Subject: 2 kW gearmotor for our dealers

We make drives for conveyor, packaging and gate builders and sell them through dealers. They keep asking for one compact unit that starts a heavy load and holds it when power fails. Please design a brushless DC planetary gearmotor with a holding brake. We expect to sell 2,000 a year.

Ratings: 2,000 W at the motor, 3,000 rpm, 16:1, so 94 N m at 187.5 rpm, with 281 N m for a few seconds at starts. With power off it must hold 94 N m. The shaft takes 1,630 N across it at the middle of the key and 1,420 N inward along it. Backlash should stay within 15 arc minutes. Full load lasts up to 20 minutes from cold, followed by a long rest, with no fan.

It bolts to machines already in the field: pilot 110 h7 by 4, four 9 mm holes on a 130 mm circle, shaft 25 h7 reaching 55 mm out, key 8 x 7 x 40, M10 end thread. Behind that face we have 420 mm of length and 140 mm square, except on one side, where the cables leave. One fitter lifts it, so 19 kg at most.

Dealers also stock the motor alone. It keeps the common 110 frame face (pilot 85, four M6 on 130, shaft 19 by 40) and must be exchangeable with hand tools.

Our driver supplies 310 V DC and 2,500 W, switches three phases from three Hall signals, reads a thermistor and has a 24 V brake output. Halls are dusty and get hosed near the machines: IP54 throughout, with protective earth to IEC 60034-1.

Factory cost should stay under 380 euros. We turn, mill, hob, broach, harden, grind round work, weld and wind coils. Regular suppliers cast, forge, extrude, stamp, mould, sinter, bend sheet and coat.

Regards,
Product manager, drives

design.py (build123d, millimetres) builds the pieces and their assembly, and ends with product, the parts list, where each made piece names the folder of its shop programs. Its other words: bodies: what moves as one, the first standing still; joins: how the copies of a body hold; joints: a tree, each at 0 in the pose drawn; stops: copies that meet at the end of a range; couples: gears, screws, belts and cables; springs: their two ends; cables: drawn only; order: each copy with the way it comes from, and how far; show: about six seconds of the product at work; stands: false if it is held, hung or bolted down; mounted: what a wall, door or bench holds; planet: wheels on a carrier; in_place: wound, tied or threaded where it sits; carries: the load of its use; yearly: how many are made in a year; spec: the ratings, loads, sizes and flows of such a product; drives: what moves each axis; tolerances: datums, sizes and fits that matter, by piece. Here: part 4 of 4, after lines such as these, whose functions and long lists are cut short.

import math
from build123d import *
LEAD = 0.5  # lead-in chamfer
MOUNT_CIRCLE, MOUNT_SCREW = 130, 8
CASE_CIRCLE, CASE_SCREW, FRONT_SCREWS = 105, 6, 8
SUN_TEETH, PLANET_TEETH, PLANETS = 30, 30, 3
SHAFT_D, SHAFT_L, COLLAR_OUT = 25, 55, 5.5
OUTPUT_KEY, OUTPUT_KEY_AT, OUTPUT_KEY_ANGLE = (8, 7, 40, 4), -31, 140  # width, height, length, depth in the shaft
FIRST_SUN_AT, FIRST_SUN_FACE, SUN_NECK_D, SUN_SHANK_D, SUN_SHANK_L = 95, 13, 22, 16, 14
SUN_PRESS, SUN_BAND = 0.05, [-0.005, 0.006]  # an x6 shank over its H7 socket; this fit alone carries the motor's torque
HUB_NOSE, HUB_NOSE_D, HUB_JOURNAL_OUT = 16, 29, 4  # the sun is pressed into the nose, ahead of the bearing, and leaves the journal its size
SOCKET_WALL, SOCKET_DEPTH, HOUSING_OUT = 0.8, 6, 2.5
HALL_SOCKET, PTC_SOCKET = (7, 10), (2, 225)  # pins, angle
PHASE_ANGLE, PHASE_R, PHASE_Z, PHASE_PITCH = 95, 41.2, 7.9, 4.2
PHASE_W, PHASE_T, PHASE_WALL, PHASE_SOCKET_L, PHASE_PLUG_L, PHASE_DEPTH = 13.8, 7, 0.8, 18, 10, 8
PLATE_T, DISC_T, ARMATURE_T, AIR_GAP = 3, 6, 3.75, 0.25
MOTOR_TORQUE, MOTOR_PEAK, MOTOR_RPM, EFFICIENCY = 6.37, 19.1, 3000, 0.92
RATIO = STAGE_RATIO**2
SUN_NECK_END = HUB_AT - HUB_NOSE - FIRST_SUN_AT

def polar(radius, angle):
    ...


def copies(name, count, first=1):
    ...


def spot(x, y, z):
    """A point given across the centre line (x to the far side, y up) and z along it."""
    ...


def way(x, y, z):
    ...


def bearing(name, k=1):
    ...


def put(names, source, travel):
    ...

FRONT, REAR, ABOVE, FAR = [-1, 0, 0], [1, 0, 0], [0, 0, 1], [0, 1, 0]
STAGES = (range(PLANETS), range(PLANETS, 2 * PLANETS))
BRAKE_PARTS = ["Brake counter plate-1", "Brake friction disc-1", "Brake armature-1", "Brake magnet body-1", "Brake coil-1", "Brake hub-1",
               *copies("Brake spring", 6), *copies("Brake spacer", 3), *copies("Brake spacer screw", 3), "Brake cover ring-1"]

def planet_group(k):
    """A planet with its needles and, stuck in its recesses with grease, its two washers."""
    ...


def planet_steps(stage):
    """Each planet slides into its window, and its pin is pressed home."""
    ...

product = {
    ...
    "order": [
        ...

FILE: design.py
        {"group": "rear shield", "steps": [
            {"put": ["Rear shield-1"]}, put("Bearing O-ring-1", FRONT, 12), *[put([f"Gland {part}-{k}" for part in ("body", "seals", "nut")], FAR, 15) for k in (1, 2)],
            *[put(f"Earth {part}-1", FRONT, 20) for part in ("terminal", "washer", "lock washer", "screw")],
            put("Phase socket-1", FRONT, 20), put("Socket screw-1", FRONT, 20), put("@board", FRONT, 15), put(copies("Board screw", 3), FRONT, 15), put("Wave washer-1", FRONT, 25),
            # The stator's two plugs go in on their slack leads, just before the shield closes
            {"put": ["Phase plug-1"], "path": [way(*polar(PHASE_DEPTH + LEAD, PHASE_ANGLE + 90), 0), way(0, 0, -20)]},
            {"put": ["Thermistor lead housing-1"], "path": [way(*polar(SOCKET_DEPTH + 2.5, PTC_SOCKET[1]), 0), way(0, 0, -15)]}]},
        {"group": "motor", "steps": [
            {"put": ["Front shield-1"]}, put(bearing("Front"), REAR, 25), put("Shield bore circlip-1", REAR, 12), put("@rotor", REAR, 65), put("Rotor circlip-1", FRONT, 45),
            put("@housed stator", REAR, 170), put("@rear shield", REAR, 50), put(copies("Tie screw", 3), REAR, 150), put(copies("Contact washer", 2), REAR, 10), put("Tie earth screw-1", REAR, 150), put("Body earth screw-1", REAR, 35),
            put("Brake key-1", FAR, 15), put(BRAKE_PARTS, REAR, 30), put(copies("Brake screw", 3), REAR, 45), put("Brake circlip-1", REAR, 20), put("Brake cap-1", REAR, 12)]},
        *[planet_group(k) for k in range(2 * PLANETS)],
        {"group": "output cage", "steps": [{"put": ["Output shaft-1"]}, put("Thrust button-1", REAR, 45), *planet_steps(STAGES[0])]},
        {"group": "first cage", "steps": [{"put": ["First carrier-1"]}, put("Second sun-1", FRONT, 15), *planet_steps(STAGES[1]), put(bearing("Carrier"), REAR, 12)]},
        {"group": "hub", "steps": [{"put": ["Input hub-1"]}, put("Clamp collar-1", REAR, 20), put("Collar pin-1", ABOVE, 20), put("Clamp screw-1", ABOVE, 40)]},
        {"group": "input end", "steps": [
            {"put": ["Input housing-1"]}, put("Hub O-ring-1", REAR, 60), put(bearing("Hub"), REAR, 70), put("Input bore circlip-1", REAR, 55),
            put("@hub", REAR, 85), put("Hub circlip-1", FRONT, 25), put("First sun-1", FRONT, 20)]},
        {"group": "ring", "steps": [{"put": ["Ring gear-1"]}, put("Dowel-1", FRONT, 10), put("Dowel-2", REAR, 10)]},
        {"put": ["Output housing-1"]}, put(bearing("Output", 2), REAR, 35), put("@output cage", REAR, 110), put("Bearing spacer-1", FRONT, 90), put(bearing("Output", 1), FRONT, 80),
        put("Output circlip-1", FRONT, 60), put("@ring", REAR, 50), put(copies("Front screw", FRONT_SCREWS - 1), FRONT, 70), put("Joint washer-1", FRONT, 25), put("Front earth screw-1", FRONT, 70), put("@first cage", REAR, 70),
        put("@input end", REAR, 35), put(copies("Rear screw", 3), REAR, 95), put("Joint washer-2", REAR, 45), put("Rear earth screw-1", REAR, 95), put("@motor", REAR, 45),
        put(copies("Flat washer", 3), REAR, 10), put(copies("Lock washer", 3), REAR, 10), put(copies("Motor screw", 3), REAR, 35),
        put("Joint washer-3", REAR, 10), put("Motor earth screw-1", REAR, 35),
        # With the flange screws tight, the key torques the clamp screw through the access hole
        put("Access plug-1", ABOVE, 12), put("Output key-1", way(*polar(1, OUTPUT_KEY_ANGLE), 0), 12),
        *[put([f"{name} plug {part}-1" for part in ("body", "ring", "pins")], ABOVE, 30) for name in ("Power", "Hall", "Brake")],
    ],
    "show": [
        {"move": {"brake release": AIR_GAP}, "seconds": 0.4},
        {"move": {"output": 360}, "seconds": 3.2},
        {"move": {"output": 180}, "seconds": 2},
        {"move": {"brake release": 0}, "seconds": 0.4},
    ],
    "tolerances": {
        "First sun": {"general": "ISO 2768-mK", "features": [{"at": [(SUN_SHANK_D + SUN_PRESS) / 2, 0, SUN_NECK_END + SUN_SHANK_L / 2], "size": SUN_BAND, "ra": 0.4}]},
        "Input hub": {"general": "ISO 2768-mK", "features": [{"at": [SUN_SHANK_D / 2, 0, SUN_SHANK_L / 2 - HUB_NOSE], "size": "H7", "ra": 0.8}]},
    },
    "stands": False,
    "mounted": ["Output housing-1"],
    "carries": [{"on": ["Output shaft-1"], "newtons": 1630}],
    "spec": {
        "grams": 16000,  # an estimate: motor 6.6 kg, brake 1.3 kg, and 8 kg for a two-stage gearhead of size 120
        "volts": 310, "watts": 2500,
        "mates": [["Output housing-1", f"PCD {MOUNT_CIRCLE}"]],
        "loads": [{"joint": "output", "newton_metres": round(MOTOR_TORQUE * RATIO * EFFICIENCY)}, {"on": "Output shaft-1", "newtons": 1420, "way": REAR, "at": spot(0, 0, -SHAFT_L)}],
    },
}
